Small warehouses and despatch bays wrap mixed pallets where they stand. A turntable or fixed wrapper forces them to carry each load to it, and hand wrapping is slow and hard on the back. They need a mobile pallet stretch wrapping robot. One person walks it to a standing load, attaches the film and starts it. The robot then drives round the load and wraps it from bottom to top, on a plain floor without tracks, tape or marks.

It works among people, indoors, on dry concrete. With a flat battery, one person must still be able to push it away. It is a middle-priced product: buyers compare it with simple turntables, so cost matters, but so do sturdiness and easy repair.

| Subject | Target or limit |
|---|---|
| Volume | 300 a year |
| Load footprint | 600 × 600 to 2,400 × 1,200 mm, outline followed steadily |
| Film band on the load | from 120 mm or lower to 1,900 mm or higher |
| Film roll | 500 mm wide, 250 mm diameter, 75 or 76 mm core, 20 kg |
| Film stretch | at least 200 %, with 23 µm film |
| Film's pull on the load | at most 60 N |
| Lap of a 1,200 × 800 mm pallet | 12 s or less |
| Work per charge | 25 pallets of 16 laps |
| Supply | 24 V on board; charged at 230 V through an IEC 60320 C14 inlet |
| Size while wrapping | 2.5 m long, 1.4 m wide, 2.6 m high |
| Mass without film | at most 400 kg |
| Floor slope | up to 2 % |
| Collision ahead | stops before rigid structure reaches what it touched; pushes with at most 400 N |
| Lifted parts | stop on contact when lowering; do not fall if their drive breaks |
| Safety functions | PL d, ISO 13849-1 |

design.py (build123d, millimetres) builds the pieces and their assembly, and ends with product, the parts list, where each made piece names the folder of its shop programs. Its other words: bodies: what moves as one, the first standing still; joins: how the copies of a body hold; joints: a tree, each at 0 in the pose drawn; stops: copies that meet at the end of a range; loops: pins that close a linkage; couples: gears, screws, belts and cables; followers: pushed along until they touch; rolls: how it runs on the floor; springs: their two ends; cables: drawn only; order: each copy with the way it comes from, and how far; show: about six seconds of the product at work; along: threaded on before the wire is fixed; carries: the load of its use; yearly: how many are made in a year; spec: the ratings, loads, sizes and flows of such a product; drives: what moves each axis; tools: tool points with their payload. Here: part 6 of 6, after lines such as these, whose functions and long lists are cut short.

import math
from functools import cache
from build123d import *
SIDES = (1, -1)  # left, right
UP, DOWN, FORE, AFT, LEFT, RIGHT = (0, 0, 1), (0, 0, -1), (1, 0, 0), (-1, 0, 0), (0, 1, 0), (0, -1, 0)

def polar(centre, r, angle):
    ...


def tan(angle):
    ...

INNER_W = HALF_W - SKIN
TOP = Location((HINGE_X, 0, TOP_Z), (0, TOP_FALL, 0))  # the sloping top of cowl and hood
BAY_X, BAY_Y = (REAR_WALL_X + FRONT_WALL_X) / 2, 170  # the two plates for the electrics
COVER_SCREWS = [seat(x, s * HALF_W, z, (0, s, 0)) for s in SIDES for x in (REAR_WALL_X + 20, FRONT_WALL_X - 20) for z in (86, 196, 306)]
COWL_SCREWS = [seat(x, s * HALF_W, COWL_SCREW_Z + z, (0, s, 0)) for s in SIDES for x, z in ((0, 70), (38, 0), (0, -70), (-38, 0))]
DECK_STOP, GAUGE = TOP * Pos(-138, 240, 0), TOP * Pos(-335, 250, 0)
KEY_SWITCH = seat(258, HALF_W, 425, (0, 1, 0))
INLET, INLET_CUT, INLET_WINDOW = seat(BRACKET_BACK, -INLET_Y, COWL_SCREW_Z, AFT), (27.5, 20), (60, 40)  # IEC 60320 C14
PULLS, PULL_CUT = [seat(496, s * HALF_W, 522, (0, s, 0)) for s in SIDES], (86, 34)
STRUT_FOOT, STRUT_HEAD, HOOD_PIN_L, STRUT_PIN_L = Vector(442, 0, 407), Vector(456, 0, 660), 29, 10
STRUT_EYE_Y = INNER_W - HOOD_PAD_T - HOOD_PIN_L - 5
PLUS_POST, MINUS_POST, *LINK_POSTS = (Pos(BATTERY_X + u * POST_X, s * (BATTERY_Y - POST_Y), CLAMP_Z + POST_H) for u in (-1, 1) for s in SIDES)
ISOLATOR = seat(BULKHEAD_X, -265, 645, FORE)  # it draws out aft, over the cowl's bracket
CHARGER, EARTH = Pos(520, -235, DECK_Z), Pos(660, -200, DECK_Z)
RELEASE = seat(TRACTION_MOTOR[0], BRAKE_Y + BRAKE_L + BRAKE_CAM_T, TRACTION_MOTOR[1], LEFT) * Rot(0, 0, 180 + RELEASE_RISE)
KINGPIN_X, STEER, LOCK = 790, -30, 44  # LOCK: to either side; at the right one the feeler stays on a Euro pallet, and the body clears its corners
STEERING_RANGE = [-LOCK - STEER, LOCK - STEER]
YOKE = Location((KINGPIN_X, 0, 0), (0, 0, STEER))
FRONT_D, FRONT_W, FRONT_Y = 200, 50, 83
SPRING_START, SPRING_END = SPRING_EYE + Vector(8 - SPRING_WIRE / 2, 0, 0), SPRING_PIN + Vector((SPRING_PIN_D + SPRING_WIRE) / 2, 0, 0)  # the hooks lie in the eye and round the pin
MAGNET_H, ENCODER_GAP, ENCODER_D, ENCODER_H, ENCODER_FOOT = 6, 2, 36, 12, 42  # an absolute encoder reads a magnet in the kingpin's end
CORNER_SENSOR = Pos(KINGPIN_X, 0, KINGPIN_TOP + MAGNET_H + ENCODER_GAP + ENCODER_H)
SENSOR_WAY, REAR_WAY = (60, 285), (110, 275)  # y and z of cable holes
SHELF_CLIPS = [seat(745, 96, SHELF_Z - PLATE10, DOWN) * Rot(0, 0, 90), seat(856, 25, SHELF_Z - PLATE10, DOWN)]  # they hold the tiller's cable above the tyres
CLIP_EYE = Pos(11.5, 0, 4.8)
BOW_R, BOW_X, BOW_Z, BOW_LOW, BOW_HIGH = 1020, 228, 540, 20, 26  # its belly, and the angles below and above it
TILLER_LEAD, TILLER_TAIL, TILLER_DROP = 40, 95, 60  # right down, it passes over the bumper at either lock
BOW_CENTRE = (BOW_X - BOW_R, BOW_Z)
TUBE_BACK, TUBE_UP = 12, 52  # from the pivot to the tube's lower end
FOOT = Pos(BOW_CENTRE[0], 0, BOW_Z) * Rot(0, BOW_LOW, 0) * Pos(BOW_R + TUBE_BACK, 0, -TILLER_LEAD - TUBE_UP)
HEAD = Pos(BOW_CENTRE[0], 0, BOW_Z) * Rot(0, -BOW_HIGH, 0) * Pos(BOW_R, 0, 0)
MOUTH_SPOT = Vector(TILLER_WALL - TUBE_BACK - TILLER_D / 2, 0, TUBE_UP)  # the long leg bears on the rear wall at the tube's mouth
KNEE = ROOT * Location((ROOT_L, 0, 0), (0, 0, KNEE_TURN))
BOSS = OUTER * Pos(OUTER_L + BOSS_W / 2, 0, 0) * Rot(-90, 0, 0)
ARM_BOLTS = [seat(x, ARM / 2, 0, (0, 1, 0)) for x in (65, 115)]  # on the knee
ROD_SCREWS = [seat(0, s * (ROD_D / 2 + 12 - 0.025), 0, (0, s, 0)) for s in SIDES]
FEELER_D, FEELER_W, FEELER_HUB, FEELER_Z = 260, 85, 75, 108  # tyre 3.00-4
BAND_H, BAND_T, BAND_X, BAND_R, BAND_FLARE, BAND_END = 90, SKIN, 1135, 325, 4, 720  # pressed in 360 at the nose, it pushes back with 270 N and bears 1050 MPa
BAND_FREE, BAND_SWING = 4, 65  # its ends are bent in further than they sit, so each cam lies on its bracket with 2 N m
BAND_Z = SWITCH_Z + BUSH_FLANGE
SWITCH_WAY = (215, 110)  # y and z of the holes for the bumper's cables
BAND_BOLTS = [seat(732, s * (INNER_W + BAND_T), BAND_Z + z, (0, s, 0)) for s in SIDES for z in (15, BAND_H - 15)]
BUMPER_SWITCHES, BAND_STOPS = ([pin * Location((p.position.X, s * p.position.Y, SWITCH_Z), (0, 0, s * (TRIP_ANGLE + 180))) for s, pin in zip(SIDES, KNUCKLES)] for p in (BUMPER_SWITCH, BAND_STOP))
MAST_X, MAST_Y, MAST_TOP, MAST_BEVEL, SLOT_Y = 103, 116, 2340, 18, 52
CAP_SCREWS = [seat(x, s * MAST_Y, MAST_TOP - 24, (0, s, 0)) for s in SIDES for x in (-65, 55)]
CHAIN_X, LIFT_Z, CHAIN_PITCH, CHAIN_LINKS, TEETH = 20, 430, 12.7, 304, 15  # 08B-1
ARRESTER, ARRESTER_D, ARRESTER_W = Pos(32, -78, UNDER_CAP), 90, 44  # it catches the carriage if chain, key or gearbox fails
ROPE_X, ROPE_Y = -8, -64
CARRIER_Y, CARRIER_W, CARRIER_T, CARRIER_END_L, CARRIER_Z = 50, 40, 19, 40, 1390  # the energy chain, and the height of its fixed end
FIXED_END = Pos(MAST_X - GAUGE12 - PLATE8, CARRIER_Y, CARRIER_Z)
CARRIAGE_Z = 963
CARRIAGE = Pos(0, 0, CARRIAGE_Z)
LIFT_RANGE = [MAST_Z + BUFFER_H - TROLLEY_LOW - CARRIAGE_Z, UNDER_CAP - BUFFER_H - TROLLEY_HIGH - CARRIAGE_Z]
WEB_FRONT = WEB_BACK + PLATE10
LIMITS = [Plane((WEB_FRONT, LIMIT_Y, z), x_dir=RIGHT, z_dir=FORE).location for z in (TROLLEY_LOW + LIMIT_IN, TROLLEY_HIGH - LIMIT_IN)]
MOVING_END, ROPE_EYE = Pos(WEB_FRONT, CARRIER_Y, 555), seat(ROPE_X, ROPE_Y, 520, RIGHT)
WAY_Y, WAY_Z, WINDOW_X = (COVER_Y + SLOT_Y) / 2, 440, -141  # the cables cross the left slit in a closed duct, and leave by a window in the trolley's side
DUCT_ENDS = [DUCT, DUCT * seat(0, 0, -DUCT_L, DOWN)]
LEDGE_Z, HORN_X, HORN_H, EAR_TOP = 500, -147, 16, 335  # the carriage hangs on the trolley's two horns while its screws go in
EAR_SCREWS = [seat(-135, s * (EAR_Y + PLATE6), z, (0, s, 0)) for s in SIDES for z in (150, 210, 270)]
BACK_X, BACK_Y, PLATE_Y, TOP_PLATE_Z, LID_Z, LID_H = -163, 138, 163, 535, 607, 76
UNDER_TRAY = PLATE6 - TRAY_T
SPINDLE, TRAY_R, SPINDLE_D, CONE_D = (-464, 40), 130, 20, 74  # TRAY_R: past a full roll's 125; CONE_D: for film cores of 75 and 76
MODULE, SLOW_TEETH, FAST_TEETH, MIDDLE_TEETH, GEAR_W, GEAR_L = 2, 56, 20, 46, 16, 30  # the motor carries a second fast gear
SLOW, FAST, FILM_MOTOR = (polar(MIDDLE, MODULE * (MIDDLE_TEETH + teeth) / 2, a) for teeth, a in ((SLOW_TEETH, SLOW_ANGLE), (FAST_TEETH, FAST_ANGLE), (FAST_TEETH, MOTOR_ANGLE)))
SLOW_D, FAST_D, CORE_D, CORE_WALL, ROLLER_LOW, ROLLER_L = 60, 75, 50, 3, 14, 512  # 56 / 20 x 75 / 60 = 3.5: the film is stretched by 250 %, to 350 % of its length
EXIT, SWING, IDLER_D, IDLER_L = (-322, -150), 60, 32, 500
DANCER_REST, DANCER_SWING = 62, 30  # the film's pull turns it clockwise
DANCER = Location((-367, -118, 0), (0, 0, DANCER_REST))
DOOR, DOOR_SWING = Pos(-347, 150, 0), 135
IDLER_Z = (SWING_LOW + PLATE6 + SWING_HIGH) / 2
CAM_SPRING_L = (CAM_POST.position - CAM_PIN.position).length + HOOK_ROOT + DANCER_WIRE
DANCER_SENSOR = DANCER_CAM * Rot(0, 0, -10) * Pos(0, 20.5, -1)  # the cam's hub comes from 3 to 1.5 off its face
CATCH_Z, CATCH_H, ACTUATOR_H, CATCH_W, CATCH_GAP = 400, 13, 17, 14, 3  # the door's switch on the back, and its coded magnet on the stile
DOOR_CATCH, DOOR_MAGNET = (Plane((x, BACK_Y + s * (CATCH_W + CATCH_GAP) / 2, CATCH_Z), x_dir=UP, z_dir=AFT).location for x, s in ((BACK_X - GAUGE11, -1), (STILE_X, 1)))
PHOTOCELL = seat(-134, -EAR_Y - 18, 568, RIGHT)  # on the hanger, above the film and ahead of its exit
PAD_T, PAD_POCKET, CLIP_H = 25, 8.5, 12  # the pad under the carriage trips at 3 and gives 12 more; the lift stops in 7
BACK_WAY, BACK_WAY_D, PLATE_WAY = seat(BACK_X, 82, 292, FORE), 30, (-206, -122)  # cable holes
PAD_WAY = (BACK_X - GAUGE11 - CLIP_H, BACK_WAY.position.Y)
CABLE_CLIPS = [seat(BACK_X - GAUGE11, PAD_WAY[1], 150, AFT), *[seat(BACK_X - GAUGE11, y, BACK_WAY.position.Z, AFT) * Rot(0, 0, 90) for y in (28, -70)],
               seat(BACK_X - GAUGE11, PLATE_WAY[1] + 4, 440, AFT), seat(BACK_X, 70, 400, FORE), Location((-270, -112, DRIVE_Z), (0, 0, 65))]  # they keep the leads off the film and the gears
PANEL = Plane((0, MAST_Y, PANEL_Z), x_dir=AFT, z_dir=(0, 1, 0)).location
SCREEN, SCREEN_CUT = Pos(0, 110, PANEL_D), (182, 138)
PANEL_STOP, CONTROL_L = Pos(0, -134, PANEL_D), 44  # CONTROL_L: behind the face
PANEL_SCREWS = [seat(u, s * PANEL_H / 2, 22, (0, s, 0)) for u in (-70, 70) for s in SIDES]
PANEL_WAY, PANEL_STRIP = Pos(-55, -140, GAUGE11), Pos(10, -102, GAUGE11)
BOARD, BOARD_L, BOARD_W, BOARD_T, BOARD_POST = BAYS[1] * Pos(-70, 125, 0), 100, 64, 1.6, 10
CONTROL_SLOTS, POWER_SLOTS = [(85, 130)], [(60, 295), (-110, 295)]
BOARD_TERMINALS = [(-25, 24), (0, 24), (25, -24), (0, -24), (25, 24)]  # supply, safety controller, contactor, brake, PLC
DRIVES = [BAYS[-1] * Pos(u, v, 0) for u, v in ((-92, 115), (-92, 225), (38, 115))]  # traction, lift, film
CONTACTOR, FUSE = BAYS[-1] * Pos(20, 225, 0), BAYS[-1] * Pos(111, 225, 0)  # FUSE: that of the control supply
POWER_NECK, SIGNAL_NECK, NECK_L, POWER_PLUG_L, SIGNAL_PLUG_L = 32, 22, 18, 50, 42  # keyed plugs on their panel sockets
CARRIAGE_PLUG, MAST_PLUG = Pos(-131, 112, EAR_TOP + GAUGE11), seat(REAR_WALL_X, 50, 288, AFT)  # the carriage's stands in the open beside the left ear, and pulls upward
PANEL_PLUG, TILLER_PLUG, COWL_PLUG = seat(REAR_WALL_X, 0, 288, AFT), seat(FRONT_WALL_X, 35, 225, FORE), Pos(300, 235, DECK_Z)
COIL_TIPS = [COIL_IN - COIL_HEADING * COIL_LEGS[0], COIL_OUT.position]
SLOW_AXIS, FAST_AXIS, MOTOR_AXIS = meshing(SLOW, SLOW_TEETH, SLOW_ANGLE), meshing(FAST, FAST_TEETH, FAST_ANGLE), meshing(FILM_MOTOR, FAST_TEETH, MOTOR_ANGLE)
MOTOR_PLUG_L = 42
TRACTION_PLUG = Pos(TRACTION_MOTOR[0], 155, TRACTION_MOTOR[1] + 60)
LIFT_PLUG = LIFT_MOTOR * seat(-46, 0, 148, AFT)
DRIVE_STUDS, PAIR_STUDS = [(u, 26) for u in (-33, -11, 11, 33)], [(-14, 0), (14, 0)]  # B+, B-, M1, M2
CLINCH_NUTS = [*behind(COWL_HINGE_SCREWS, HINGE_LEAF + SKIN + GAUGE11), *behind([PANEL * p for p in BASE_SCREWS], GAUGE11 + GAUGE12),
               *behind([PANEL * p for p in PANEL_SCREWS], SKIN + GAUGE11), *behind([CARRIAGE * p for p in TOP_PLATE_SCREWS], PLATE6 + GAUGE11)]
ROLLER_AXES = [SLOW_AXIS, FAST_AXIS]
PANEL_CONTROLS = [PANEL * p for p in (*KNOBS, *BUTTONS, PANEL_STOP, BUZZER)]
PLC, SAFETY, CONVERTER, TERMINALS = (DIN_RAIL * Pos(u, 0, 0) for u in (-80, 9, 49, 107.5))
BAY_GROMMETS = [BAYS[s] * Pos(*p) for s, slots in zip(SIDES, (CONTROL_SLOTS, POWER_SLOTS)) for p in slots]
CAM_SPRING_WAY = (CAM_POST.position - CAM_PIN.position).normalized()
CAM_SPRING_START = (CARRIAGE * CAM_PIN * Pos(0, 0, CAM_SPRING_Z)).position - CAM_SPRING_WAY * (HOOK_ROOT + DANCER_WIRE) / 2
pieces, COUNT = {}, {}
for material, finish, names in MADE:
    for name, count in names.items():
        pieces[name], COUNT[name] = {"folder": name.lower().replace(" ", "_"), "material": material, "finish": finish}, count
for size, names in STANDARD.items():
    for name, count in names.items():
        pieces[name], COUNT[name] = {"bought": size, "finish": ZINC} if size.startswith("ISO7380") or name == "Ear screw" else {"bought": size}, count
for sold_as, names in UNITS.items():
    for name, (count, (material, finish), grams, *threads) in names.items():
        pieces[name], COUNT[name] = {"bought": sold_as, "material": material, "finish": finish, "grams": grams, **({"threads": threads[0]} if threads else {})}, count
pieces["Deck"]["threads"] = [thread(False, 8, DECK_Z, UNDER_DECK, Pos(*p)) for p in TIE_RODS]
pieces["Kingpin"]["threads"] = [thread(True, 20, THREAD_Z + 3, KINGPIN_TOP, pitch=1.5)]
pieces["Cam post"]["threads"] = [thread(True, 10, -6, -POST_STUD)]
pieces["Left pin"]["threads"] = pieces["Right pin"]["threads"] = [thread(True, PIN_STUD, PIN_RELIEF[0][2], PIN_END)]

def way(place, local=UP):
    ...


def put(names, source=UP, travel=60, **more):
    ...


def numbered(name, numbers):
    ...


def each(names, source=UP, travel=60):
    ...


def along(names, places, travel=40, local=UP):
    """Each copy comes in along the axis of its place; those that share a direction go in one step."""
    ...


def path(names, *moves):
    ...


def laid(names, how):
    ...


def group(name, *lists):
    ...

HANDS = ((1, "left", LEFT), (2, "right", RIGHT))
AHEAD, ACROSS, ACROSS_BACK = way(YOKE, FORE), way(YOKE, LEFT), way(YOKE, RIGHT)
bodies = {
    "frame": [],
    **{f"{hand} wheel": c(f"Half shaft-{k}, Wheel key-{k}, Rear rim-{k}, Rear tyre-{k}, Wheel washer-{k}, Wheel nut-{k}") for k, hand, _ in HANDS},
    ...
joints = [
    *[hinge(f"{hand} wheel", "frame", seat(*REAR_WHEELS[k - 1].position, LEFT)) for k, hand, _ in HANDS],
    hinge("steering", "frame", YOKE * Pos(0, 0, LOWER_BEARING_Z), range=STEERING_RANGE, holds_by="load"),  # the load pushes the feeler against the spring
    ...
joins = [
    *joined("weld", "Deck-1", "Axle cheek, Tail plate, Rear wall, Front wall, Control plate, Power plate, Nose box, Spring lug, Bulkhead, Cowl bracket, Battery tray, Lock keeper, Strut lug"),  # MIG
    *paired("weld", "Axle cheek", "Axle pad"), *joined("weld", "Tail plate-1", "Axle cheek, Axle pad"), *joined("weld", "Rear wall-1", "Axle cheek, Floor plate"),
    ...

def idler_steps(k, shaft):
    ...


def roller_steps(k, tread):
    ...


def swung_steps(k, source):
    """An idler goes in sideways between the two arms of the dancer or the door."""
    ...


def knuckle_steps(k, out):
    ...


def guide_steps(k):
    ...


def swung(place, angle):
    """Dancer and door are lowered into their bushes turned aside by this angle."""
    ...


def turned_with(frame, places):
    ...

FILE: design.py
order = [step for steps in [
    # The chassis is welded upside down on its deck
    put("Deck"), each("Spring lug, Rear wall, Front wall, Control plate, Power plate, Floor plate, Axle cheek, Tail plate, Axle pad, Nose box, Shelf, Left bracket, Switch plate-1", DOWN, 300),
    put("Bulkhead"), put(numbered("Clinch nut", range(1, 5)), way(TOP, DOWN), 10), each("Cowl bracket, Battery tray, Lock keeper, Strut lug"), put("Strut pin", RIGHT),
    put("Wall grommet", FORE, 20), put("Rear grommet", AFT, 20), along("Bay grommet", BAY_GROMMETS, 20), put("Deck grommet"),
    put("Power plug-2, Signal plug-1", AFT), path("Plug nut-2, Signal nut-1", (90, 0, 0), (0, 0, 100)),
    put("Signal plug-2", FORE, 25), path("Signal nut-2", (-80, 0, 0), (0, 0, -250)), put("Signal plug-3"), put("Signal nut-3", DOWN, 25),
    put("Isolator", AFT, 100), put("Isolator nut", FORE), put("Mains inlet", AFT), put("Inlet screw", AFT), put("Arm buffer", FORE), each("Shelf clip, Clip screw", DOWN),
    # Traction
    put("Transaxle case, Traction motor, Traction brake, Brake cam, Traction plug, Half shaft", DOWN, 260), put("Axle bolt", DOWN),
    put("Release lever", way(RELEASE, FORE), 230), put("Release screw", LEFT), put("Wheel key", FORE, 15),
    *[put(f"Rear rim-{k}, Rear tyre-{k}", out, 80) + each(f"Wheel washer-{k}, Wheel nut-{k}", out) for k, _, out in HANDS],
    # Steering
    put("Eye nut-1", FORE, 30), path("Spring eye", (90, 0, 0), (0, 0, -280)), put("Eye nut-2", AFT, 45), put("Steering spring", FORE, 480),
    group("housing", put("Kingpin housing"), put("Taper cup-1", DOWN), put("Taper cup-2"), put("Taper cone-1", DOWN), put("Kingpin seal-1", DOWN),
          each("Taper cone-2, Seal sleeve, Kingpin seal-2"), put("Grease nipple", FORE)),
    put("@housing", DOWN, 150), put("Housing screw", DOWN),
    group("lever", put("Steering lever"), put("Spring pin")), path("@lever", (0, 0, 1), (120, -120, 0)), put("Steering stop", UP, 90), put("Stop nut", DOWN),
    group("yoke", put("Yoke bridge"), put("Kingpin"), put("Front axle", DOWN), put("Yoke cheek-1", ACROSS, 120), put("Yoke cheek-2", ACROSS_BACK, 120), each("Yoke web, Stop bar", AHEAD, 100),
          put("Arm root", ACROSS_BACK), each("Arm post, Post plug", UP, 100), each("Arm knee, Arm spigot", way(YOKE * KNEE, FORE))),
    put("@yoke", DOWN, 200), each("Kingpin nut, Corner magnet", UP, 80),
    group("encoder", put("Sensor bracket"), put("Corner sensor", DOWN), put("Corner screw-1, Corner screw-2")), put("@encoder", UP, 90), put("Corner screw-3, Corner screw-4", UP, 90),
    *[put(f"Front rim-{k}, Front tyre-{k}, Front bearing-{k}", out, 60) + put(f"Front circlip-{k}", out, 20) for k, out in ((1, ACROSS), (2, ACROSS_BACK))],
    # Electrics
    put("DIN rail", LEFT, 150), put("Rail screw", LEFT, 150), put("PLC, Safety controller, Converter, Terminals", LEFT, 150), each("Board post, Relay board, Board screw", LEFT, 150),
    put("Traction drive, Motor drive, Contactor, Control fuse", RIGHT, 150), put("Power screw", RIGHT, 150),
    # Mast and lift
    group("mast", put("Mast"), put(numbered("Clinch nut", range(5, 9)), RIGHT, 10), put("Guide rail", UP, 2000), path("Cable lug", (-40, 0, 0), (0, -42, 0), (-250, 0, 0)),
          group("foot", put("Mast foot"), put("Limit cam-1")), put("@foot", DOWN, 150), put("Cover tab-1", AFT), put("Gearbox pad", LEFT), put("Bearing pad", RIGHT),
          path("Fixed end", (-40, 0, 0), (0, -42, 0), (-250, 0, 0)), put("Fixed end screw", AFT, 220), path("Foot grommet", (0, 0, 60), (0, -70, 0), (-250, 0, 0)),
          put("Drive sprocket", AFT, 200), group("shaft", put("Lift shaft"), put("Sprocket key, Gearbox key", AFT)), put("@shaft", LEFT, 330), put("Sprocket grub", AFT, 120),
          path("Buffer-1", (0, 0, 50), (-120, 0, 0)),
          put("Flange housing, Flange insert", RIGHT), put("Flange screw", RIGHT), put("Insert grub", AFT), put("Lift gearbox, Lift motor, Lift plug, Lift quill", LEFT, 110), put("Gearbox screw", LEFT, 100),
          group("trolley", put("Trolley web"), put("Rope lug", FORE), put("Trolley axle", AFT), put("Trolley side", AFT), put("Roller pin", AFT), put("Cable duct", FORE, 80), along("Web grommet", DUCT_ENDS, 16),
                *[guide_steps(k) for k in range(1, 9)], *[put(f"Limit switch-{k}, Limit plunger-{k}", FORE) for k in (1, 2)], put("Limit screw", FORE),
                each("Moving end, Moving end screw", FORE), each("Rope eye, Rope screw", RIGHT)),
          put("@trolley", UP, 1300),
          group("cap", put("Mast cap"), put("Cover tab-2", AFT), each("Limit cam-2, Buffer-2, Fall arrester", DOWN), put("Arrester screw"),
                group("top sprocket", put("Idler pin"), put("Top sprocket, Top sprocket bearing", LEFT), put("Idler circlip", LEFT)), put("@top sprocket", DOWN), put("Tension screw, Jack screw", UP, 100)),
          put("@cap", UP, 150), along("Cap screw", CAP_SCREWS),
          # The chain is closed in the open slot above the trolley, and then run down until the anchor lies in front of the web
          group("link", put("Chain anchor"), put("Connecting link", FORE), put("Anchor screw", FORE)), path("@link", (0, 0, 220), (-200, 0, 0)), put("Anchor bolt", AFT, 130), laid("Chain", "threaded"),
          put("Slot cover", AFT, 100), put("Slot screw", AFT)),
    put("@mast", UP, 400), put("Mast bolt"),
    # Film carriage
    group("carriage", put("Bottom plate"), each("Carriage back, Guard post"), each("Carriage ear, Hanger", FORE), put("Plug bracket"), put(numbered("Clinch nut", range(13, 17)), DOWN, 10),
          put("Swing bush-1, Swing bush-3, Cam stop-3"), put("Back grommet", FORE, 20), put("Door catch, " + numbered("Cable clip", range(1, 5)), AFT), put("Sensor screw-3, Sensor screw-4", AFT),
          put("Photocell", RIGHT), put("Photocell nut", LEFT, 40), put("Bearing cup-1, Bearing cup-3", DOWN), put(numbered("Cup screw", (1, 2, 3, 7, 8, 9)), DOWN),
          roller_steps(1, "Slow tread"), put("@roller 1"), roller_steps(2, "Fast tread"), put("@roller 2"), idler_steps(1, "Exit shaft"), put("@idler 1"), put("Idler screw-1", DOWN),
          group("dancer", put("Swing shaft"), put("Swing arm-1", DOWN), put("Swing arm-2"), swung_steps(2, way(DANCER, FORE))), put("@dancer", turn=swung(DANCER, -DANCER_REST)),
          group("door", put("Door shaft"), put("Lower door arm", DOWN), put("Upper door arm"), put("Door strip", LEFT), each("Door stile, Latch weld nut", FORE),
                each("Side guard, Side guard screw", RIGHT), each("Door magnet, Magnet screw", AFT), swung_steps(4, RIGHT), swung_steps(3, RIGHT)),
          put("@door", turn=swung(DOOR, 30)), put("Latch nut", FORE), put("Latch body, Latch pin", FORE),
          group("top", put("Top plate"), put("Plate grommet, Cam post, Cable clip-6"), put("Swing bush-2, Swing bush-4, Cam nut", DOWN), put("Film motor, Film motor shaft", DOWN, 80), put("Film motor screw")),
          put("@top", UP, 260), put("Top plate screw, Guard screw, Idler screw-2"), each("Wave washer, Bearing cup-2, Bearing cup-4"), put(numbered("Cup screw", (4, 5, 6, 10, 11, 12))),
          group("cam", put("Cam"), put("Cam pin")), put("@cam"), put("Cross pin", RIGHT, 25), put("Cam stop-1, Cam stop-2, Dancer sensor, Lid post"), put("Sensor screw-1, Sensor screw-2"),
          along("Gear key", [*ROLLER_AXES, MOTOR_AXIS], 10, FORE), each("Slow gear, Fast gear"), along("Gear grub", [*ROLLER_AXES, MOTOR_AXIS], 12, FORE),
          group("middle gear", put("Middle gear"), put("Gear bush-1", DOWN), put("Gear bush-2")), put("@middle gear"), put("Gear circlip"), put("Dancer spring"),
          put("Roll spindle"), put("Spindle screw", DOWN), put("Safety pad", DOWN), each("Cone washer, Lower cone, Spindle collar", UP, 480), put("Collar grub", way(CARRIAGE, FORE), 12),
          each("Spindle circlip-1, Upper cone, Spindle circlip-2", UP, 120),
          group("lid", put("Carriage lid"), put("Lid wall", DOWN)), put("@lid", UP, 90), put("Lid screw")),
    # The carriage is hung on the trolley's horns, screwed fast, and only then plugged in
    path("@carriage", (0, 0, HORN_H + 2), (-100, 0, 0)), path("Ear shim-1", (0, 0, 210), (0, 100, 0)), path("Ear shim-2", (0, 0, 210), (0, -100, 0)), along("Ear screw", EAR_SCREWS),
    path("Cable clip-5", (8, 0, 0), (0, 120, 0)), put("Power plug-1"), put("Plug nut-1", DOWN, 25),
    # Batteries, hood, cowl and panel
    put("Charger"), each("Earth lock washer, Earth lug"), put("Charger screw, Earth screw", UP, 150), each("Battery", UP, 450), each("Tie rod, Battery clamp, Clamp nut, Main fuse, Fuse screw, Post boot"),
    group("hood", put("Hood wall"), group("rib", put("Hood rib"), put("Hood nut", way(TOP, DOWN))), put("Hood lid"), put("@rib", way(TOP, AFT), 100), each("Hood pad, Hood pin", RIGHT), along("Pull", PULLS),
          *[put(f"Lock barrel-{k}, Lock plug-{k}", out) + each(f"Lock nut-{k}, Lock cam-{k}", [-v for v in out]) for k, _, out in HANDS]),
    put("@hood", UP, 450), put("Hinge shim", way(TOP)), *[put(f"Fixed leaf-{k}, Hood leaf-{k}", way(TOP)) for k in (1, 2)], put("Hinge screw, Hood screw", way(TOP)),
    path("Strut tube, Strut rod", (0, -62, 0), (0, 0, 6), (-200, 0, 0)), path("Strut circlip", (0, -56, 0), (0, 0, 6), (-200, 0, 0)),
    group("cowl", put("Cowl top"), put("Cowl left", LEFT), put("Cowl right", RIGHT), put("Battery gauge, Stop guard", way(TOP)), put("Stop button-2", way(TOP)), put("Control nut-8", way(TOP, DOWN)),
          put("Key switch", LEFT), put("Control nut-9", RIGHT)),
    path("@cowl", (0, 0, 450), (300, 0, 0)), along("Cowl screw", COWL_SCREWS),
    group("base", put("Panel base"), along(numbered("Clinch nut", range(9, 13)), CLINCH_NUTS[8:12], 10), put("Panel terminals", LEFT)), put("@base", LEFT), put("Base screw, Panel grommet", LEFT),
    group("panel", put("Panel front"), put("Panel side-1", AFT), put("Panel side-2", FORE), put("Screen, Screen glass", LEFT), put("Legend plate, Stop disc", LEFT),
          put("Knob, Start button, Reset button, Stop button-1", LEFT), put(numbered("Control nut", range(1, 7)), RIGHT), put("Buzzer"), put("Control nut-7", DOWN)),
    put("@panel", LEFT, 120), along("Panel screw", turned_with(PANEL, PANEL_SCREWS)),
    # Tiller, bumper, side covers and feeler
    group("tiller", put("Tiller tube"), put("Tiller lug-1, Grip-1", ACROSS), put("Tiller lug-2, Grip-2", ACROSS_BACK),
          group("head back", put("Head back"), put("Tiller button", way(YOKE * HEAD, AFT)), put("Tiller button nut", way(YOKE * HEAD, FORE))),
          put("@head back", way(YOKE * HEAD, AFT)), put("Head front", way(YOKE * HEAD, FORE)), put("Head screw", way(YOKE * HEAD, AFT)),
          group("coil", put("Tiller spring"), put("Spring mandrel", ACROSS)), put("@coil", way(YOKE * FOOT, DOWN), 120)),
    put("@tiller", AHEAD, 150), put("Tiller pin", ACROSS_BACK, 100), put("Pin screw", ACROSS_BACK, 20),
    group("bracket", put("Right bracket"), put("Switch plate-2, Band lug", LEFT)), put("@bracket", RIGHT, 170), put("Bracket bolt", FORE, 30), path("Bracket nut", (-60, 0, 0), (0, -100, 0)),
    *[put(f"Bumper switch-{k}, Bumper plunger-{k}", way(p, FORE), 190) for k, p in enumerate(BUMPER_SWITCHES, 1)], put("Bumper switch screw", DOWN),
    group("bumper", put("Bumper band"), *[knuckle_steps(k, out) for k, _, out in HANDS], along("Band bolt", BAND_BOLTS), along("Band nut", BAND_BOLTS, 13, DOWN)),
    put("@bumper", FORE, 420), put("Left pin, Right pin", UP, 220), put("Band stop"), put("Pin nut, Band stop nut", DOWN, 20),
    put("Side cover-1", LEFT, 10), put("Side cover-2", RIGHT, 10), along("Cover screw", COVER_SCREWS),
    group("arm", put("Arm low"), each("Arm crank, Arm outer, Rod boss", way(YOKE * KNEE, FORE))), put("@arm", way(YOKE * KNEE, FORE), 130), along("Arm bolt", turned_with(YOKE * KNEE, ARM_BOLTS)),
    group("feeler", put("Feeler rod"), put("Feeler circlip-1", DOWN, 100), put("Feeler rim, Feeler tyre, Feeler bearing", DOWN, 100), put("Feeler circlip-2", DOWN)),
    put("@feeler", DOWN, 130), along("Rod screw", turned_with(YOKE * BOSS, ROD_SCREWS)),
] for step in steps]


def cable(d, finish, *points, radius=None):
    """A cable through its corners, each (x, y, z) on the frame or (body, (x, y, z)); it rounds them at four diameters, or at radius."""
    on = [p[0] if isinstance(p, tuple) and isinstance(p[0], str) else "frame" for p in points]
    spots = [Vector(p[1] if isinstance(p, tuple) and isinstance(p[0], str) else p) for p in points]
    legs = [b - a for a, b in zip(spots, spots[1:])]
    room = [leg.length * (0.95 if k in (0, len(legs) - 1) else 0.48) for k, leg in enumerate(legs)]
    through = [(on[0], spots[0], legs[0])]
    for k in range(1, len(legs)):
        before, after = legs[k - 1 : k + 1]
        short = min(max((radius or 4 * d) * tan(before.get_angle(after) / 2), d), room[k - 1], room[k])
        through += [(on[k], spots[k] - before.normalized() * short, before), (on[k], spots[k] + after.normalized() * short, after)]
    through.append((on[-1], spots[-1], legs[-1]))
    return {"d": d, "finish": finish, "through": [[body, list(spot), list(leg.normalized())] for body, spot, leg in through]}


def lead(place, x, y, z, out, local=UP):
    """A terminal, and the point that its lead runs straight out to."""
    return [(place * Pos(Vector(x, y, z) + Vector(local) * n)).position for n in (0, out)]


def riding(body, frame, *points):
    return [(body, (frame * Pos(p)).position) for p in points]


def ducted(above):
    """Through the trolley's duct at this height off its middle, out of the window, and over a loop of slack down into the carriage's plug."""
    (x, y, z), way_z = CARRIAGE_PLUG.position, WAY_Z + above
    return [(WEB_FRONT + 40, WAY_Y, way_z), (x - 2, WAY_Y, way_z), (x, y + 8 + above, way_z + 45), (x, y + 0.7 * above, z + POWER_PLUG_L)]


def inward(beside, above):
    """From the back of the carriage's socket through the grommet in the carriage's back."""
    (x, y, z), (_, way_y, way_z) = CARRIAGE_PLUG.position + Vector(-above, beside, -NECK_L), BACK_WAY.position + Vector(0, beside, above)
    return [(x, y, z), (x, y, way_z), (BACK_X + 17, way_y, way_z), (BACK_X - 21, way_y, way_z)]


def clipped(k, heading, shift=(0, 0, 0)):
    """Straight through the eye of one of the carriage's clips."""
    return [(CABLE_CLIPS[k] * Pos(0, heading * n, CLIP_H)).position + Vector(shift) for n in (-10, 10)]


def trailing(d, finish, across_by, above, *start):
    """From the mast's plug up to the energy chain, over its loop, and through the trolley to the carriage's plug."""
    y = CARRIER_Y + across_by
    runs = [cable(d, finish, *start, (FIXED_X, y, 520), (FIXED_X, y, CARRIER_Z)), carrier(d, finish, y),
            cable(d, finish, *riding("lift", CARRIAGE, (MOVING_X, y, MOVING_END.position.Z), (MOVING_X, y, 508), *ducted(above)))]
    return {**runs[0], "through": runs[0]["through"] + runs[1]["through"][1:-1] + runs[2]["through"]}


def carrier(d, finish, y):
    """The standing loop of the energy chain."""
    return cable(d, finish, (FIXED_X, y, CARRIER_Z), (FIXED_X, y, LOOP_Z), (MOVING_X, y, LOOP_Z), *riding("lift", CARRIAGE, (MOVING_X, y, MOVING_END.position.Z)), radius=CARRIER_R)


def plug_lead(place, end, u, v, out=30):
    """A lead at the back of a socket (end below 0) or at the tail of its plug."""
    return lead(place, u, v, end, math.copysign(out, end))

def stud(drive, k, y):
    """Stud k of a drive (B+, B-, M1, M2), with its lead out to y."""
    top = (48 if drive == 0 else 36) + 8
    return lead(DRIVES[drive], *DRIVE_STUDS[k], top, abs(y) - BAY_Y - top)


def pair_stud(place, top, k, y):
    return lead(place, *PAIR_STUDS[k], top + 8, abs(y) - BAY_Y - top - 8)


def terminal(k, y, row=-36):
    """A cable's cores spread over the tiers of block k and its neighbours."""
    return lead(TERMINALS, -39 + 5.2 * k, row, 44, y - BAY_Y - 44)


def safety(k, y):
    return lead(SAFETY, -15 + 10 * k, -36, 60, y - BAY_Y - 60)


def plc(k, y):
    return lead(PLC, -55 + 10 * k, -36, 60, y - BAY_Y - 60)


def relay(k, y):
    return lead(BOARD, *BOARD_TERMINALS[k], BOARD_POST + BOARD_T, y - BAY_Y - BOARD_POST - BOARD_T)


def post(place, y, out):
    return lead(place, 0, y, 0, out)


PLUS, MINUS, SIGNAL, POWER = "red rubber", "black rubber", "grey rubber", "black rubber"
SLOT_X = BAY_X - CONTROL_SLOTS[0][0]  # of the control plate's slot
FIXED_X, MOVING_X = FIXED_END.position.X - CARRIER_T / 2, WEB_FRONT + CARRIER_T / 2
CARRIER_R = (FIXED_X - MOVING_X) / 2
LOOP_Z = CARRIAGE_Z + MOVING_END.position.Z + LIFT_RANGE[1] / 2 + 10 + CARRIER_R
CLIP_EYES = [(p * CLIP_EYE).position for p in SHELF_CLIPS]
# Rails
#   Battery, 24 V: two 12 V 100 Ah in series; the charger feeds it with 15 A. Main fuse 125 A on the plus post, the isolator, then the contactor (150 A); 25 mm2.
#   Power, 24 V, 44 A running and 110 A peak: behind the contactor, to the traction drive (70 A), the lift drive and the film drive (30 A each); 25 and 4 mm2.
#   Mains, 230 V: from the inlet at the tail to the charger; its earth is bonded to the deck on a screw of its own.
#   Control, 24 V 4 A: from the 5 A fuse beside the contactor through the key switch and the converter; PLC, safety controller, screen, relay board, sensors.
#   Grey cables have two or more cores in one sheath; red, black and green ones are single wires, but for the mains lead.
# Loads
#   Traction motor (21 A, 60 A peak): traction drive, two wires of 10 mm2 to its plug (75 A). Brake (0.6 A): relay board J4; its cores, the release switch's and the encoder's share a cable.
#   Lift motor (10 A, 25 A peak): lift drive, two wires of 4 mm2 to its plug (40 A). Brake (0.4 A): the drive's brake output; its cores and the encoder's share a cable.
#   Film motor (13 A, 25 A peak): film drive, two wires of 4 mm2 by the mast's plug, the energy chain and the carriage's plug (40 A each).
#   Contactor coil (0.5 A): relay board J3. The drives take direction and speed from the PLC's outputs.
#   From 20 of the dancer's 30 degrees on, the PLC slows the travel, down to creep speed at 28.
#   Buzzer and its light (30 mA): a PLC output, by the panel cable. They warn for 3 s between Start and the first move, and in pulses while the machine runs.
# Stops: both stop buttons, both bumper switches, the safety pad and the door switch go to the safety controller, each on two channels; the charger's inhibit and the brake's release on one.
#   Any of them opens its two outputs: the first drops the contactor and the brakes (relay board J2), the second the drives' safe enable.
#   It stays off until the stop is clear, the contactor's mirror contact has closed and Reset is pressed and let go.
#   While Reset is held with the tiller's reverse button, or with the lift's up key, it overrides the bumper or the pad for that one way, at creep speed, to free what is caught.
#   The safety controller also watches the traction encoder against the steering angle, and stops the machine above the speed that the PLC keeps to:
#   1.12 m/s up to 15 degrees, falling evenly to 0.45 m/s at the lock. So it always stands before tiller, yoke or front wheel reach what tripped the band. Trip and 0.1 s of delay included,
#   the tiller runs on 0.36 m of the 0.43 m that are free straight ahead, 0.28 of 0.31 at 22 degrees, 0.18 of 0.20 at 33, and 0.10 of 0.113 at 44.
#   Once the tiller has been used, Start is refused until the load holds the feeler short of 22 degrees right, where it still steers away. Near the lock the current is limited, and a stall stops the cycle.
#   The lift's limit switches go to the lift drive's own limit inputs, and to the PLC.
# Terminals: 16 ways for the carriage, 4 for the panel's stop and reset, 4 for the deck's stop, 4 for the bumper, 8 for key, gauge, charger and supply, 8 for the encoders, 4 for the angle sensor.
cables = [
    # Battery, charger and power
    cable(8, MINUS, *post(LINK_POSTS[0], 0, 52), *post(LINK_POSTS[1], 0, 52)[::-1]),
    cable(8, PLUS, *lead(PLUS_POST, -14, 45, 12, 126, AFT), *plug_lead(ISOLATOR, -CONTROL_L, 9, 0, 45)[::-1]),
    cable(8, PLUS, *plug_lead(ISOLATOR, -CONTROL_L, -9, 0, 40), (335, -245, 420), (335, -245, 295), (416, -280, 295), *pair_stud(CONTACTOR, 62, 1, 280)[::-1]),
    cable(8, PLUS, *pair_stud(FUSE, 28, 0, 280), *pair_stud(CONTACTOR, 62, 1, 280)[::-1]),
    cable(8, PLUS, *pair_stud(CONTACTOR, 62, 0, 275), *stud(0, 0, 275)[::-1]),
    cable(8, MINUS, *post(MINUS_POST, 2.5, 52), (279, -42, 620), (279, -252, 540), (279, -252, 310), (279, -262, 141), stud(0, 1, 262)[0]),
    *[cable(5, colour, *stud(0, k, 248), *stud(drive, k, 248)[::-1]) for drive in (1, 2) for k, colour in enumerate((PLUS, MINUS))],
    cable(4, PLUS, *lead(CHARGER, *PAIR_STUDS[0], 128, 170), *lead(PLUS_POST, 0, 45, 24, 44)[::-1]),
    cable(4, MINUS, *lead(CHARGER, *PAIR_STUDS[1], 128, 170), *post(MINUS_POST, -4.5, 68)[::-1]),
    cable(7, POWER, *plug_lead(INLET, -30, 0, 0, 200), *lead(CHARGER, -90, 8, 105, 70, AFT)[::-1]),
    cable(3, "green rubber", *lead(CHARGER, 90, 0, 30, 35, FORE), *lead(EARTH, 0, -18, 3.1, 24, RIGHT)[::-1]),
    # Motors, brakes and encoders
    *[cable(6, POWER, *stud(0, k, 250), (x, -250, 295), (x, -120, 295), (x, y, 275), *lead(TRACTION_PLUG, u, -13.5, 30, 141.5 - y, RIGHT)[::-1]) for k, x, y, u in ((2, 296, 102, -3.5), (3, 305, 116, 3.5))],
    cable(5, SIGNAL, *relay(3, 225), (SLOT_X - 30, 225, 130), (SLOT_X - 30, 110, 130), (230, 110, 262), (165, 110, 262), *lead(TRACTION_PLUG, 14, 0, 17, 30, FORE)[::-1]),
    *[cable(5, POWER, *stud(1, k, 232), (x, -232, 420), (x - 60, -140, 450), *plug_lead(LIFT_PLUG, MOTOR_PLUG_L, 0, v, x - 208)[::-1]) for k, x, v in ((2, 301, -6), (3, 323, 6))],
    cable(5, SIGNAL, *terminal(14, 252), (SLOT_X - 30, 252, 140), (SLOT_X - 30, 110, 140), (SLOT_X - 30, 110, 420), *plug_lead(LIFT_PLUG, MOTOR_PLUG_L, 7, 0, 70)[::-1]),
    *[cable(5, POWER, *stud(2, k, 236), (455, -236, 175), (455, -200, 175), (444 + 4 * k, -200, 295), (444 + 4 * k, -135, 295), (400, -60, 215), *plug_lead(MAST_PLUG, -NECK_L, u, 7, 60)[::-1]) for k, u in ((2, -4), (3, 4))],
    *[cable(7, SIGNAL, *terminal(k, 256), (x, 256, 124), (x, 110, 124), *plug_lead(MAST_PLUG, -NECK_L, u, -6, 50)[::-1]) for k, x, u in ((9, SLOT_X - 22, -4), (12, SLOT_X - 30, 4))],
    # Control supply, stops and commands
    cable(4, PLUS, *pair_stud(FUSE, 28, 1, 226), (475, -226, 295), (475, -120, 295), (SLOT_X, 120, 140), (SLOT_X, 246, 140), *terminal(0, 246)[::-1]),
    cable(4, MINUS, *stud(1, 1, 232), (262, -232, 295), (262, -120, 295), (SLOT_X - 8, 120, 140), (SLOT_X - 8, 246, 140), *terminal(1, 246)[::-1]),
    cable(4, SIGNAL, *terminal(2, 250, 36), *lead(CONVERTER, 0, 36, 40, 40)[::-1]),
    cable(4, SIGNAL, *lead(CONVERTER, -10, -36, 40, 50), *plc(11, 260)[::-1]),
    cable(4, SIGNAL, *lead(CONVERTER, 0, -36, 40, 40), *safety(3, 250)[::-1]),
    cable(4, SIGNAL, *lead(CONVERTER, 10, -36, 40, 30), *relay(0, 240)[::-1]),
    cable(7, SIGNAL, *terminal(3, 270), *safety(2, 270)[::-1]),
    cable(4, SIGNAL, *safety(1, 266), *relay(1, 266)[::-1]),
    cable(4, SIGNAL, *safety(0, 250), *plc(9, 250)[::-1]),
    cable(4, SIGNAL, *relay(4, 250), *plc(0, 250)[::-1]),
    cable(4, SIGNAL, *relay(2, 215), (SLOT_X + 36, 215, 122), (SLOT_X + 36, 120, 122), (412, -120, 295), (412, -205, 295), (412, -205, 253)),
    *[cable(4, SIGNAL, *plc(k + 1, 262), (SLOT_X - 20 + 6 * k, 262, 120), (SLOT_X - 20 + 6 * k, 120, 120), (x, -120, 295), (x, -190, 295), *ends)
      for k, (x, ends) in enumerate(((236, [(230, -190, 170), (262, -190, 170), (262, -190, 155)]), (286, [(286, -190, 263)]), (420, [(356, -190, 270), (356, -190, 175), (400, -190, 175), (400, -190, 153)])))],
    cable(6, SIGNAL, *plc(10, 285), *terminal(4, 285)[::-1]),
    cable(4, SIGNAL, *terminal(5, 240), (SLOT_X - 14, 240, 132), (SLOT_X - 14, 120, 132), (250, -120, 300), (250, -205, 300), (300, -222, 305), (300, -222, 420), *lead(CHARGER, -90, 20, 82, 40, AFT)[::-1]),
    # Deck controls: the cowl comes off with its own plug
    cable(6, SIGNAL, *terminal(2, COWL_PLUG.position.Y, 36), (COWL_PLUG * Pos(0, 0, -NECK_L)).position),
    cable(5, SIGNAL, *plug_lead(COWL_PLUG, SIGNAL_PLUG_L, 4, 0, 80), *lead(DECK_STOP, 0, 0, -CONTROL_L, 80, DOWN)[::-1]),
    cable(4, SIGNAL, *plug_lead(COWL_PLUG, SIGNAL_PLUG_L, -3, -4, 45), *lead(KEY_SWITCH, 0, 0, -CONTROL_L, 30, DOWN)[::-1]),
    cable(4, SIGNAL, *plug_lead(COWL_PLUG, SIGNAL_PLUG_L, -3, 4, 110), (150, 250, 640), *lead(GAUGE, 0, 0, -30, 40, DOWN)[::-1]),
    # Bumper, corner sensor and tiller
    cable(5, SIGNAL, *terminal(6, 278), (530, 278, 180), (530, SWITCH_WAY[0], SWITCH_WAY[1]), (605, *SWITCH_WAY), *lead(BUMPER_SWITCHES[0], 15, 15, 12, 35, LEFT)[::-1]),
    cable(5, SIGNAL, *terminal(7, 240), (SLOT_X + 28, 240, 138), (SLOT_X + 28, 120, 138), (440, -120, 288), (440, -195, 288), (555, -195, 275), (555, -SWITCH_WAY[0], SWITCH_WAY[1]), (605, -SWITCH_WAY[0], SWITCH_WAY[1]),
          *lead(BUMPER_SWITCHES[1], 15, -15, 12, 35, RIGHT)[::-1]),
    cable(4, SIGNAL, *terminal(10, 262), (SLOT_X + 16, 262, 142), (SLOT_X + 16, 120, 142), (520, *SENSOR_WAY), (725, *SENSOR_WAY), *lead(CORNER_SENSOR, -ENCODER_D / 2, 0, -ENCODER_H / 2, 25, AFT)[::-1]),
    cable(5, SIGNAL, *plc(6, 268), (SLOT_X + 4, 268, 118), (SLOT_X + 4, 120, 118), *plug_lead(TILLER_PLUG, -NECK_L, 0, 0, 60)[::-1]),
    cable(5, SIGNAL, *plug_lead(TILLER_PLUG, SIGNAL_PLUG_L, 0, 0), *[eye + Vector(way) * n for eye, way in zip(CLIP_EYES, (FORE, RIGHT)) for n in (-33, 33)], (CLIP_EYES[1].X, -8, 205),
          *riding("steering", YOKE, (88, -8, 178), (92, -8, 135)),
          *riding("tiller", YOKE * FOOT, (-TUBE_BACK, -8, 33), (-TUBE_BACK, -8, TUBE_UP + TILLER_LEAD)),
          *riding("tiller", YOKE, *[(polar(BOW_CENTRE, BOW_R, a)[0], -8, polar(BOW_CENTRE, BOW_R, a)[1]) for a in range(4 - BOW_LOW, BOW_HIGH, 6)]),
          *riding("tiller", YOKE * HEAD, (0, -8, 20), (0, -8, TILLER_TAIL + 6), (-26, -18, TILLER_TAIL + 6), (-26, -34, 62), (-26, -34, 58))),
    *[cable(2, colour, *riding("tiller", YOKE * HEAD, (-24, -28, z), (-24, 28, z))) for colour, z in ((PLUS, 50), (MINUS, 54))],
    # Panel
    cable(8, SIGNAL, *terminal(8, 276), (SLOT_X - 24, 276, 136), (SLOT_X - 24, 100, 136), *plug_lead(PANEL_PLUG, -NECK_L, 0, 0, 60)[::-1]),
    cable(8, SIGNAL, *plug_lead(PANEL_PLUG, SIGNAL_PLUG_L, 0, 0, 100), (45, 76, 290), (45, 76, 380), (55, 76, 500),
          *[(PANEL * PANEL_WAY * Pos(p)).position for p in ((0, 0, -45), (0, 0, 32), (-10, 38, 32), (-10, 38, 8))], (PANEL * PANEL_STRIP * Pos(-48, 0, 8)).position),
    *[cable(4, SIGNAL, *lead(p, 0, 0, 1 - CONTROL_L, 12 + 3 * k, DOWN), *lead(PANEL * PANEL_STRIP, 11 * k - 24, 0, 16, 12)[::-1]) for k, p in enumerate(PANEL_CONTROLS)],
    cable(5, SIGNAL, *lead(PANEL * SCREEN, -30, -50, -32, 40, DOWN), *lead(PANEL * PANEL_STRIP, -40, 0, 16, 12)[::-1]),
    # Energy chain 15 x 30, radius 60: it stands between the mast's front wall and the trolley, 24 beside the lift chain, and is drawn as a sheath
    carrier(CARRIER_T, "black plastic", CARRIER_Y),
    *[trailing(d, finish, across_by, above, *plug_lead(MAST_PLUG, POWER_PLUG_L, across_by / 2, v, 30), (x, y, 288), (x, y, 380))
      for d, finish, across_by, above, v, x, y in ((5, POWER, -11, -9.5, -2.6, 50, 60), (5, POWER, -5, 9.5, 2.6, 56, 58), (7, SIGNAL, 2, -3.5, -3.6, 63, 65), (7, SIGNAL, 10, 3.5, 3.6, 64, 74))],
    *[cable(4, SIGNAL, *riding("lift", CARRIAGE, *lead(p, -8, 0, 11, 43.5, AFT), bend, *ducted(above))) for p, bend, above in zip(LIMITS, ((-12, WAY_Y, 392), (-28, 24.5, 510)), (-14, 14))],
    # The fall arrester's rope
    cable(4, "steel", (ROPE_X, ROPE_Y, ARRESTER.position.Z - ARRESTER_D), *riding("lift", CARRIAGE * ROPE_EYE, (0, 55, 0))),
    # Carriage
    *[cable(5, POWER, *riding("lift", CARRIAGE, *inward(-5, 2.6 * s), *clipped(1, 1, (-2, 0, 2.6 * s)), *[(FILM_MOTOR[0] + 8, FILM_MOTOR[1] - 18 + 6 * s, z) for z in (290, TOP_PLATE_Z - 215)])) for s in SIDES],
    cable(4, SIGNAL, *riding("lift", CARRIAGE, *inward(0, 0), *clipped(1, 1, (2.5, 0, 0)), *clipped(2, 1), (PAD_WAY[0], CABLE_CLIPS[3].position.Y, BACK_WAY.position.Z), *clipped(3, -1),
                             (*PLATE_WAY, 500), (*PLATE_WAY, 562), *clipped(5, 1), *lead(DANCER_SENSOR, 0, CATCH_W / 2, 5, 20, LEFT)[::-1])),
    cable(4, SIGNAL, *riding("lift", CARRIAGE, *inward(4, 4), *lead(DOOR_CATCH, -13, 0, CATCH_H / 2, 25, AFT)[::-1])),
    cable(4, SIGNAL, *riding("lift", CARRIAGE, *inward(2, -5), *clipped(0, 1), (*PAD_WAY, UNDER_TRAY))),
    cable(4, SIGNAL, *riding("lift", CARRIAGE, *lead(PHOTOCELL, 0, 0, -30, 40, DOWN), (BACK_X + CLIP_H, CABLE_CLIPS[4].position.Y, 560), *clipped(4, -1), (BACK_X + CLIP_H, CABLE_CLIPS[4].position.Y, 304),
                             *plug_lead(CARRIAGE_PLUG, -NECK_L, -3, -10, 16)[::-1])),
]


def wrapping(run, lift, dancer):
    """The machine has run so far along the load; the film, stretched, pays out as fast."""
    turns = {"left front wheel": FRONT_D, "right front wheel": FRONT_D, "feeler": -FEELER_D, "fast roller": -FAST_D, "exit idler": -IDLER_D, "dancer idler": IDLER_D, "door idler": IDLER_D, "entry idler": IDLER_D}
    return {"roll": run, "lift": lift, "dancer": dancer, **{name: round(math.degrees(2 * run / d)) for name, d in turns.items()}}


product = {
    "name": "Self-propelled pallet stretch wrapper",
    "yearly": 300,
    "pieces": pieces, "bodies": bodies, "joins": joins, "joints": joints, "order": order, "cables": cables,
    "stops": [
        {"joint": "steering", "at": STEERING_RANGE[0], "between": ["Arm knee-1", "Arm buffer-1"]}, {"joint": "steering", "at": STEERING_RANGE[1], "between": ["Steering lever-1", "Steering stop-1"]},
        {"joint": "tiller", "at": 0, "between": ["Tiller tube-1", "Stop bar-1"]}, {"joint": "tiller", "at": TILLER_DROP, "between": ["Tiller lug-1", "Stop bar-2"]},
        *[{"joint": "lift", "at": end, "between": ["Trolley web-1", f"Buffer-{k}"]} for k, end in enumerate(LIFT_RANGE, 1)],
        {"joint": "dancer", "at": 0, "between": ["Cam-1", "Cam stop-1"]}, {"joint": "dancer", "at": DANCER_SWING, "between": ["Cam-1", "Cam stop-2"]},
        {"joint": "door", "at": 0, "between": ["Lower door arm-1", "Carriage back-1"]}, {"joint": "door", "at": DOOR_SWING, "between": ["Door strip-1", "Cam stop-3"]},
        *[{"joint": f"{hand} band end", "at": end, "between": [f"Band cam-{k}", stop]} for k, hand, _ in HANDS for end, stop in ((0, f"{hand.title()} bracket-1"), (BAND_SWING, f"Band stop-{k}"))],
    ],
    "followers": [{"joint": "low limit", "between": ["Limit plunger-1", "Limit cam-1"], "toward": -1}, {"joint": "high limit", "between": ["Limit plunger-2", "Limit cam-2"], "toward": -1},
                  *[{"joint": f"{hand} bumper switch", "between": [f"Bumper plunger-{k}", f"Band cam-{k}"], "toward": -1} for k, hand, _ in HANDS]],
    "loops": [{"between": ["strut rod", "hood"], "at": [STRUT_HEAD.X, STRUT_EYE_Y, STRUT_HEAD.Z], "axis": list(LEFT)}],
    "couples": [
        {"follows": "middle gear", "drive": "fast roller", "ratio": -FAST_TEETH / MIDDLE_TEETH, "between": ["Middle gear-1", "Fast gear-1"]},
        {"follows": "slow roller", "drive": "middle gear", "ratio": -MIDDLE_TEETH / SLOW_TEETH, "between": ["Slow gear-1", "Middle gear-1"]},
        {"follows": "film motor", "drive": "middle gear", "ratio": -MIDDLE_TEETH / FAST_TEETH, "between": ["Fast gear-2", "Middle gear-1"]},
        # The chain pulls the slide by its connecting link
        {"follows": "lift shaft", "drive": "lift", "ratio": 360 / (TEETH * CHAIN_PITCH), "between": ["Drive sprocket-1", "Connecting link-1"], "belt": "Chain-1"},
        {"follows": "top sprocket", "drive": "lift shaft", "between": ["Top sprocket-1", "Drive sprocket-1"], "belt": "Chain-1"},
    ],
    "springs": [
        {"copy": "Steering spring-1", "from": ["frame", list(SPRING_START)], "to": ["steering", list(SPRING_END)]},
        {"copy": "Tiller spring-1", "from": ["steering", list((YOKE * FOOT * Pos(COIL_TIPS[0])).position)], "to": ["tiller", list((YOKE * FOOT * Pos(MOUTH_SPOT.X, COIL_TIPS[1].Y, MOUTH_SPOT.Z)).position)]},
        {"copy": "Dancer spring-1", "from": ["dancer", list(CAM_SPRING_START)], "to": ["lift", list(CAM_SPRING_START + CAM_SPRING_WAY * CAM_SPRING_L)]},
        {"copy": "Bumper band-1", **{end: [f"{hand} band end", [BAND_END, s * INNER_W, BAND_Z + BAND_H / 2]] for end, s, (_, hand, _) in zip(("from", "to"), SIDES, HANDS)}},
    ],
    "rolls": {"along": list(FORE), "wheels": [["left wheel", "Rear tyre-1"], ["right wheel", "Rear tyre-2"]]},
    "drives": [
        *[{"joint": f"{hand} wheel", "by": ["Transaxle case-1", f"Half shaft-{k}"], "rated": 19.5, "peak": 65, "speed": 514, "brake": True}
          for k, hand, _ in HANDS],  # one motor and one brake serve both through the differential: each has half
        {"joint": "lift", "by": ["Lift gearbox-1", "Lift quill-1"], "rated": 1200, "peak": 1800, "speed": 69, "brake": True},
        {"joint": "fast roller", "by": ["Film motor-1", "Film motor shaft-1"], "rated": 7.5, "peak": 14.4, "speed": 1572},
    ],
    "tools": [{"on": "Lower cone-1", "at": [*SPINDLE, CARRIAGE_Z + IDLER_Z], "payload_kg": 20}],
    "carries": [{"on": ["Lower cone-1"], "newtons": 200}],
    "show": [
        {"move": {"steering": -STEER, "lift": -850}, "seconds": 1.5},
        {"move": wrapping(500, -100, 20), "seconds": 2, "steady": True},
        {"move": wrapping(1000, 620, 10), "seconds": 2, "steady": True},
        {"move": {**wrapping(1200, 0, 0), "steering": STEERING_RANGE[0] + 2}, "seconds": 1.5},
    ],
    "spec": {"size": [None, None, MAST_TOP], "grams": 327000, "volts": 24},
}
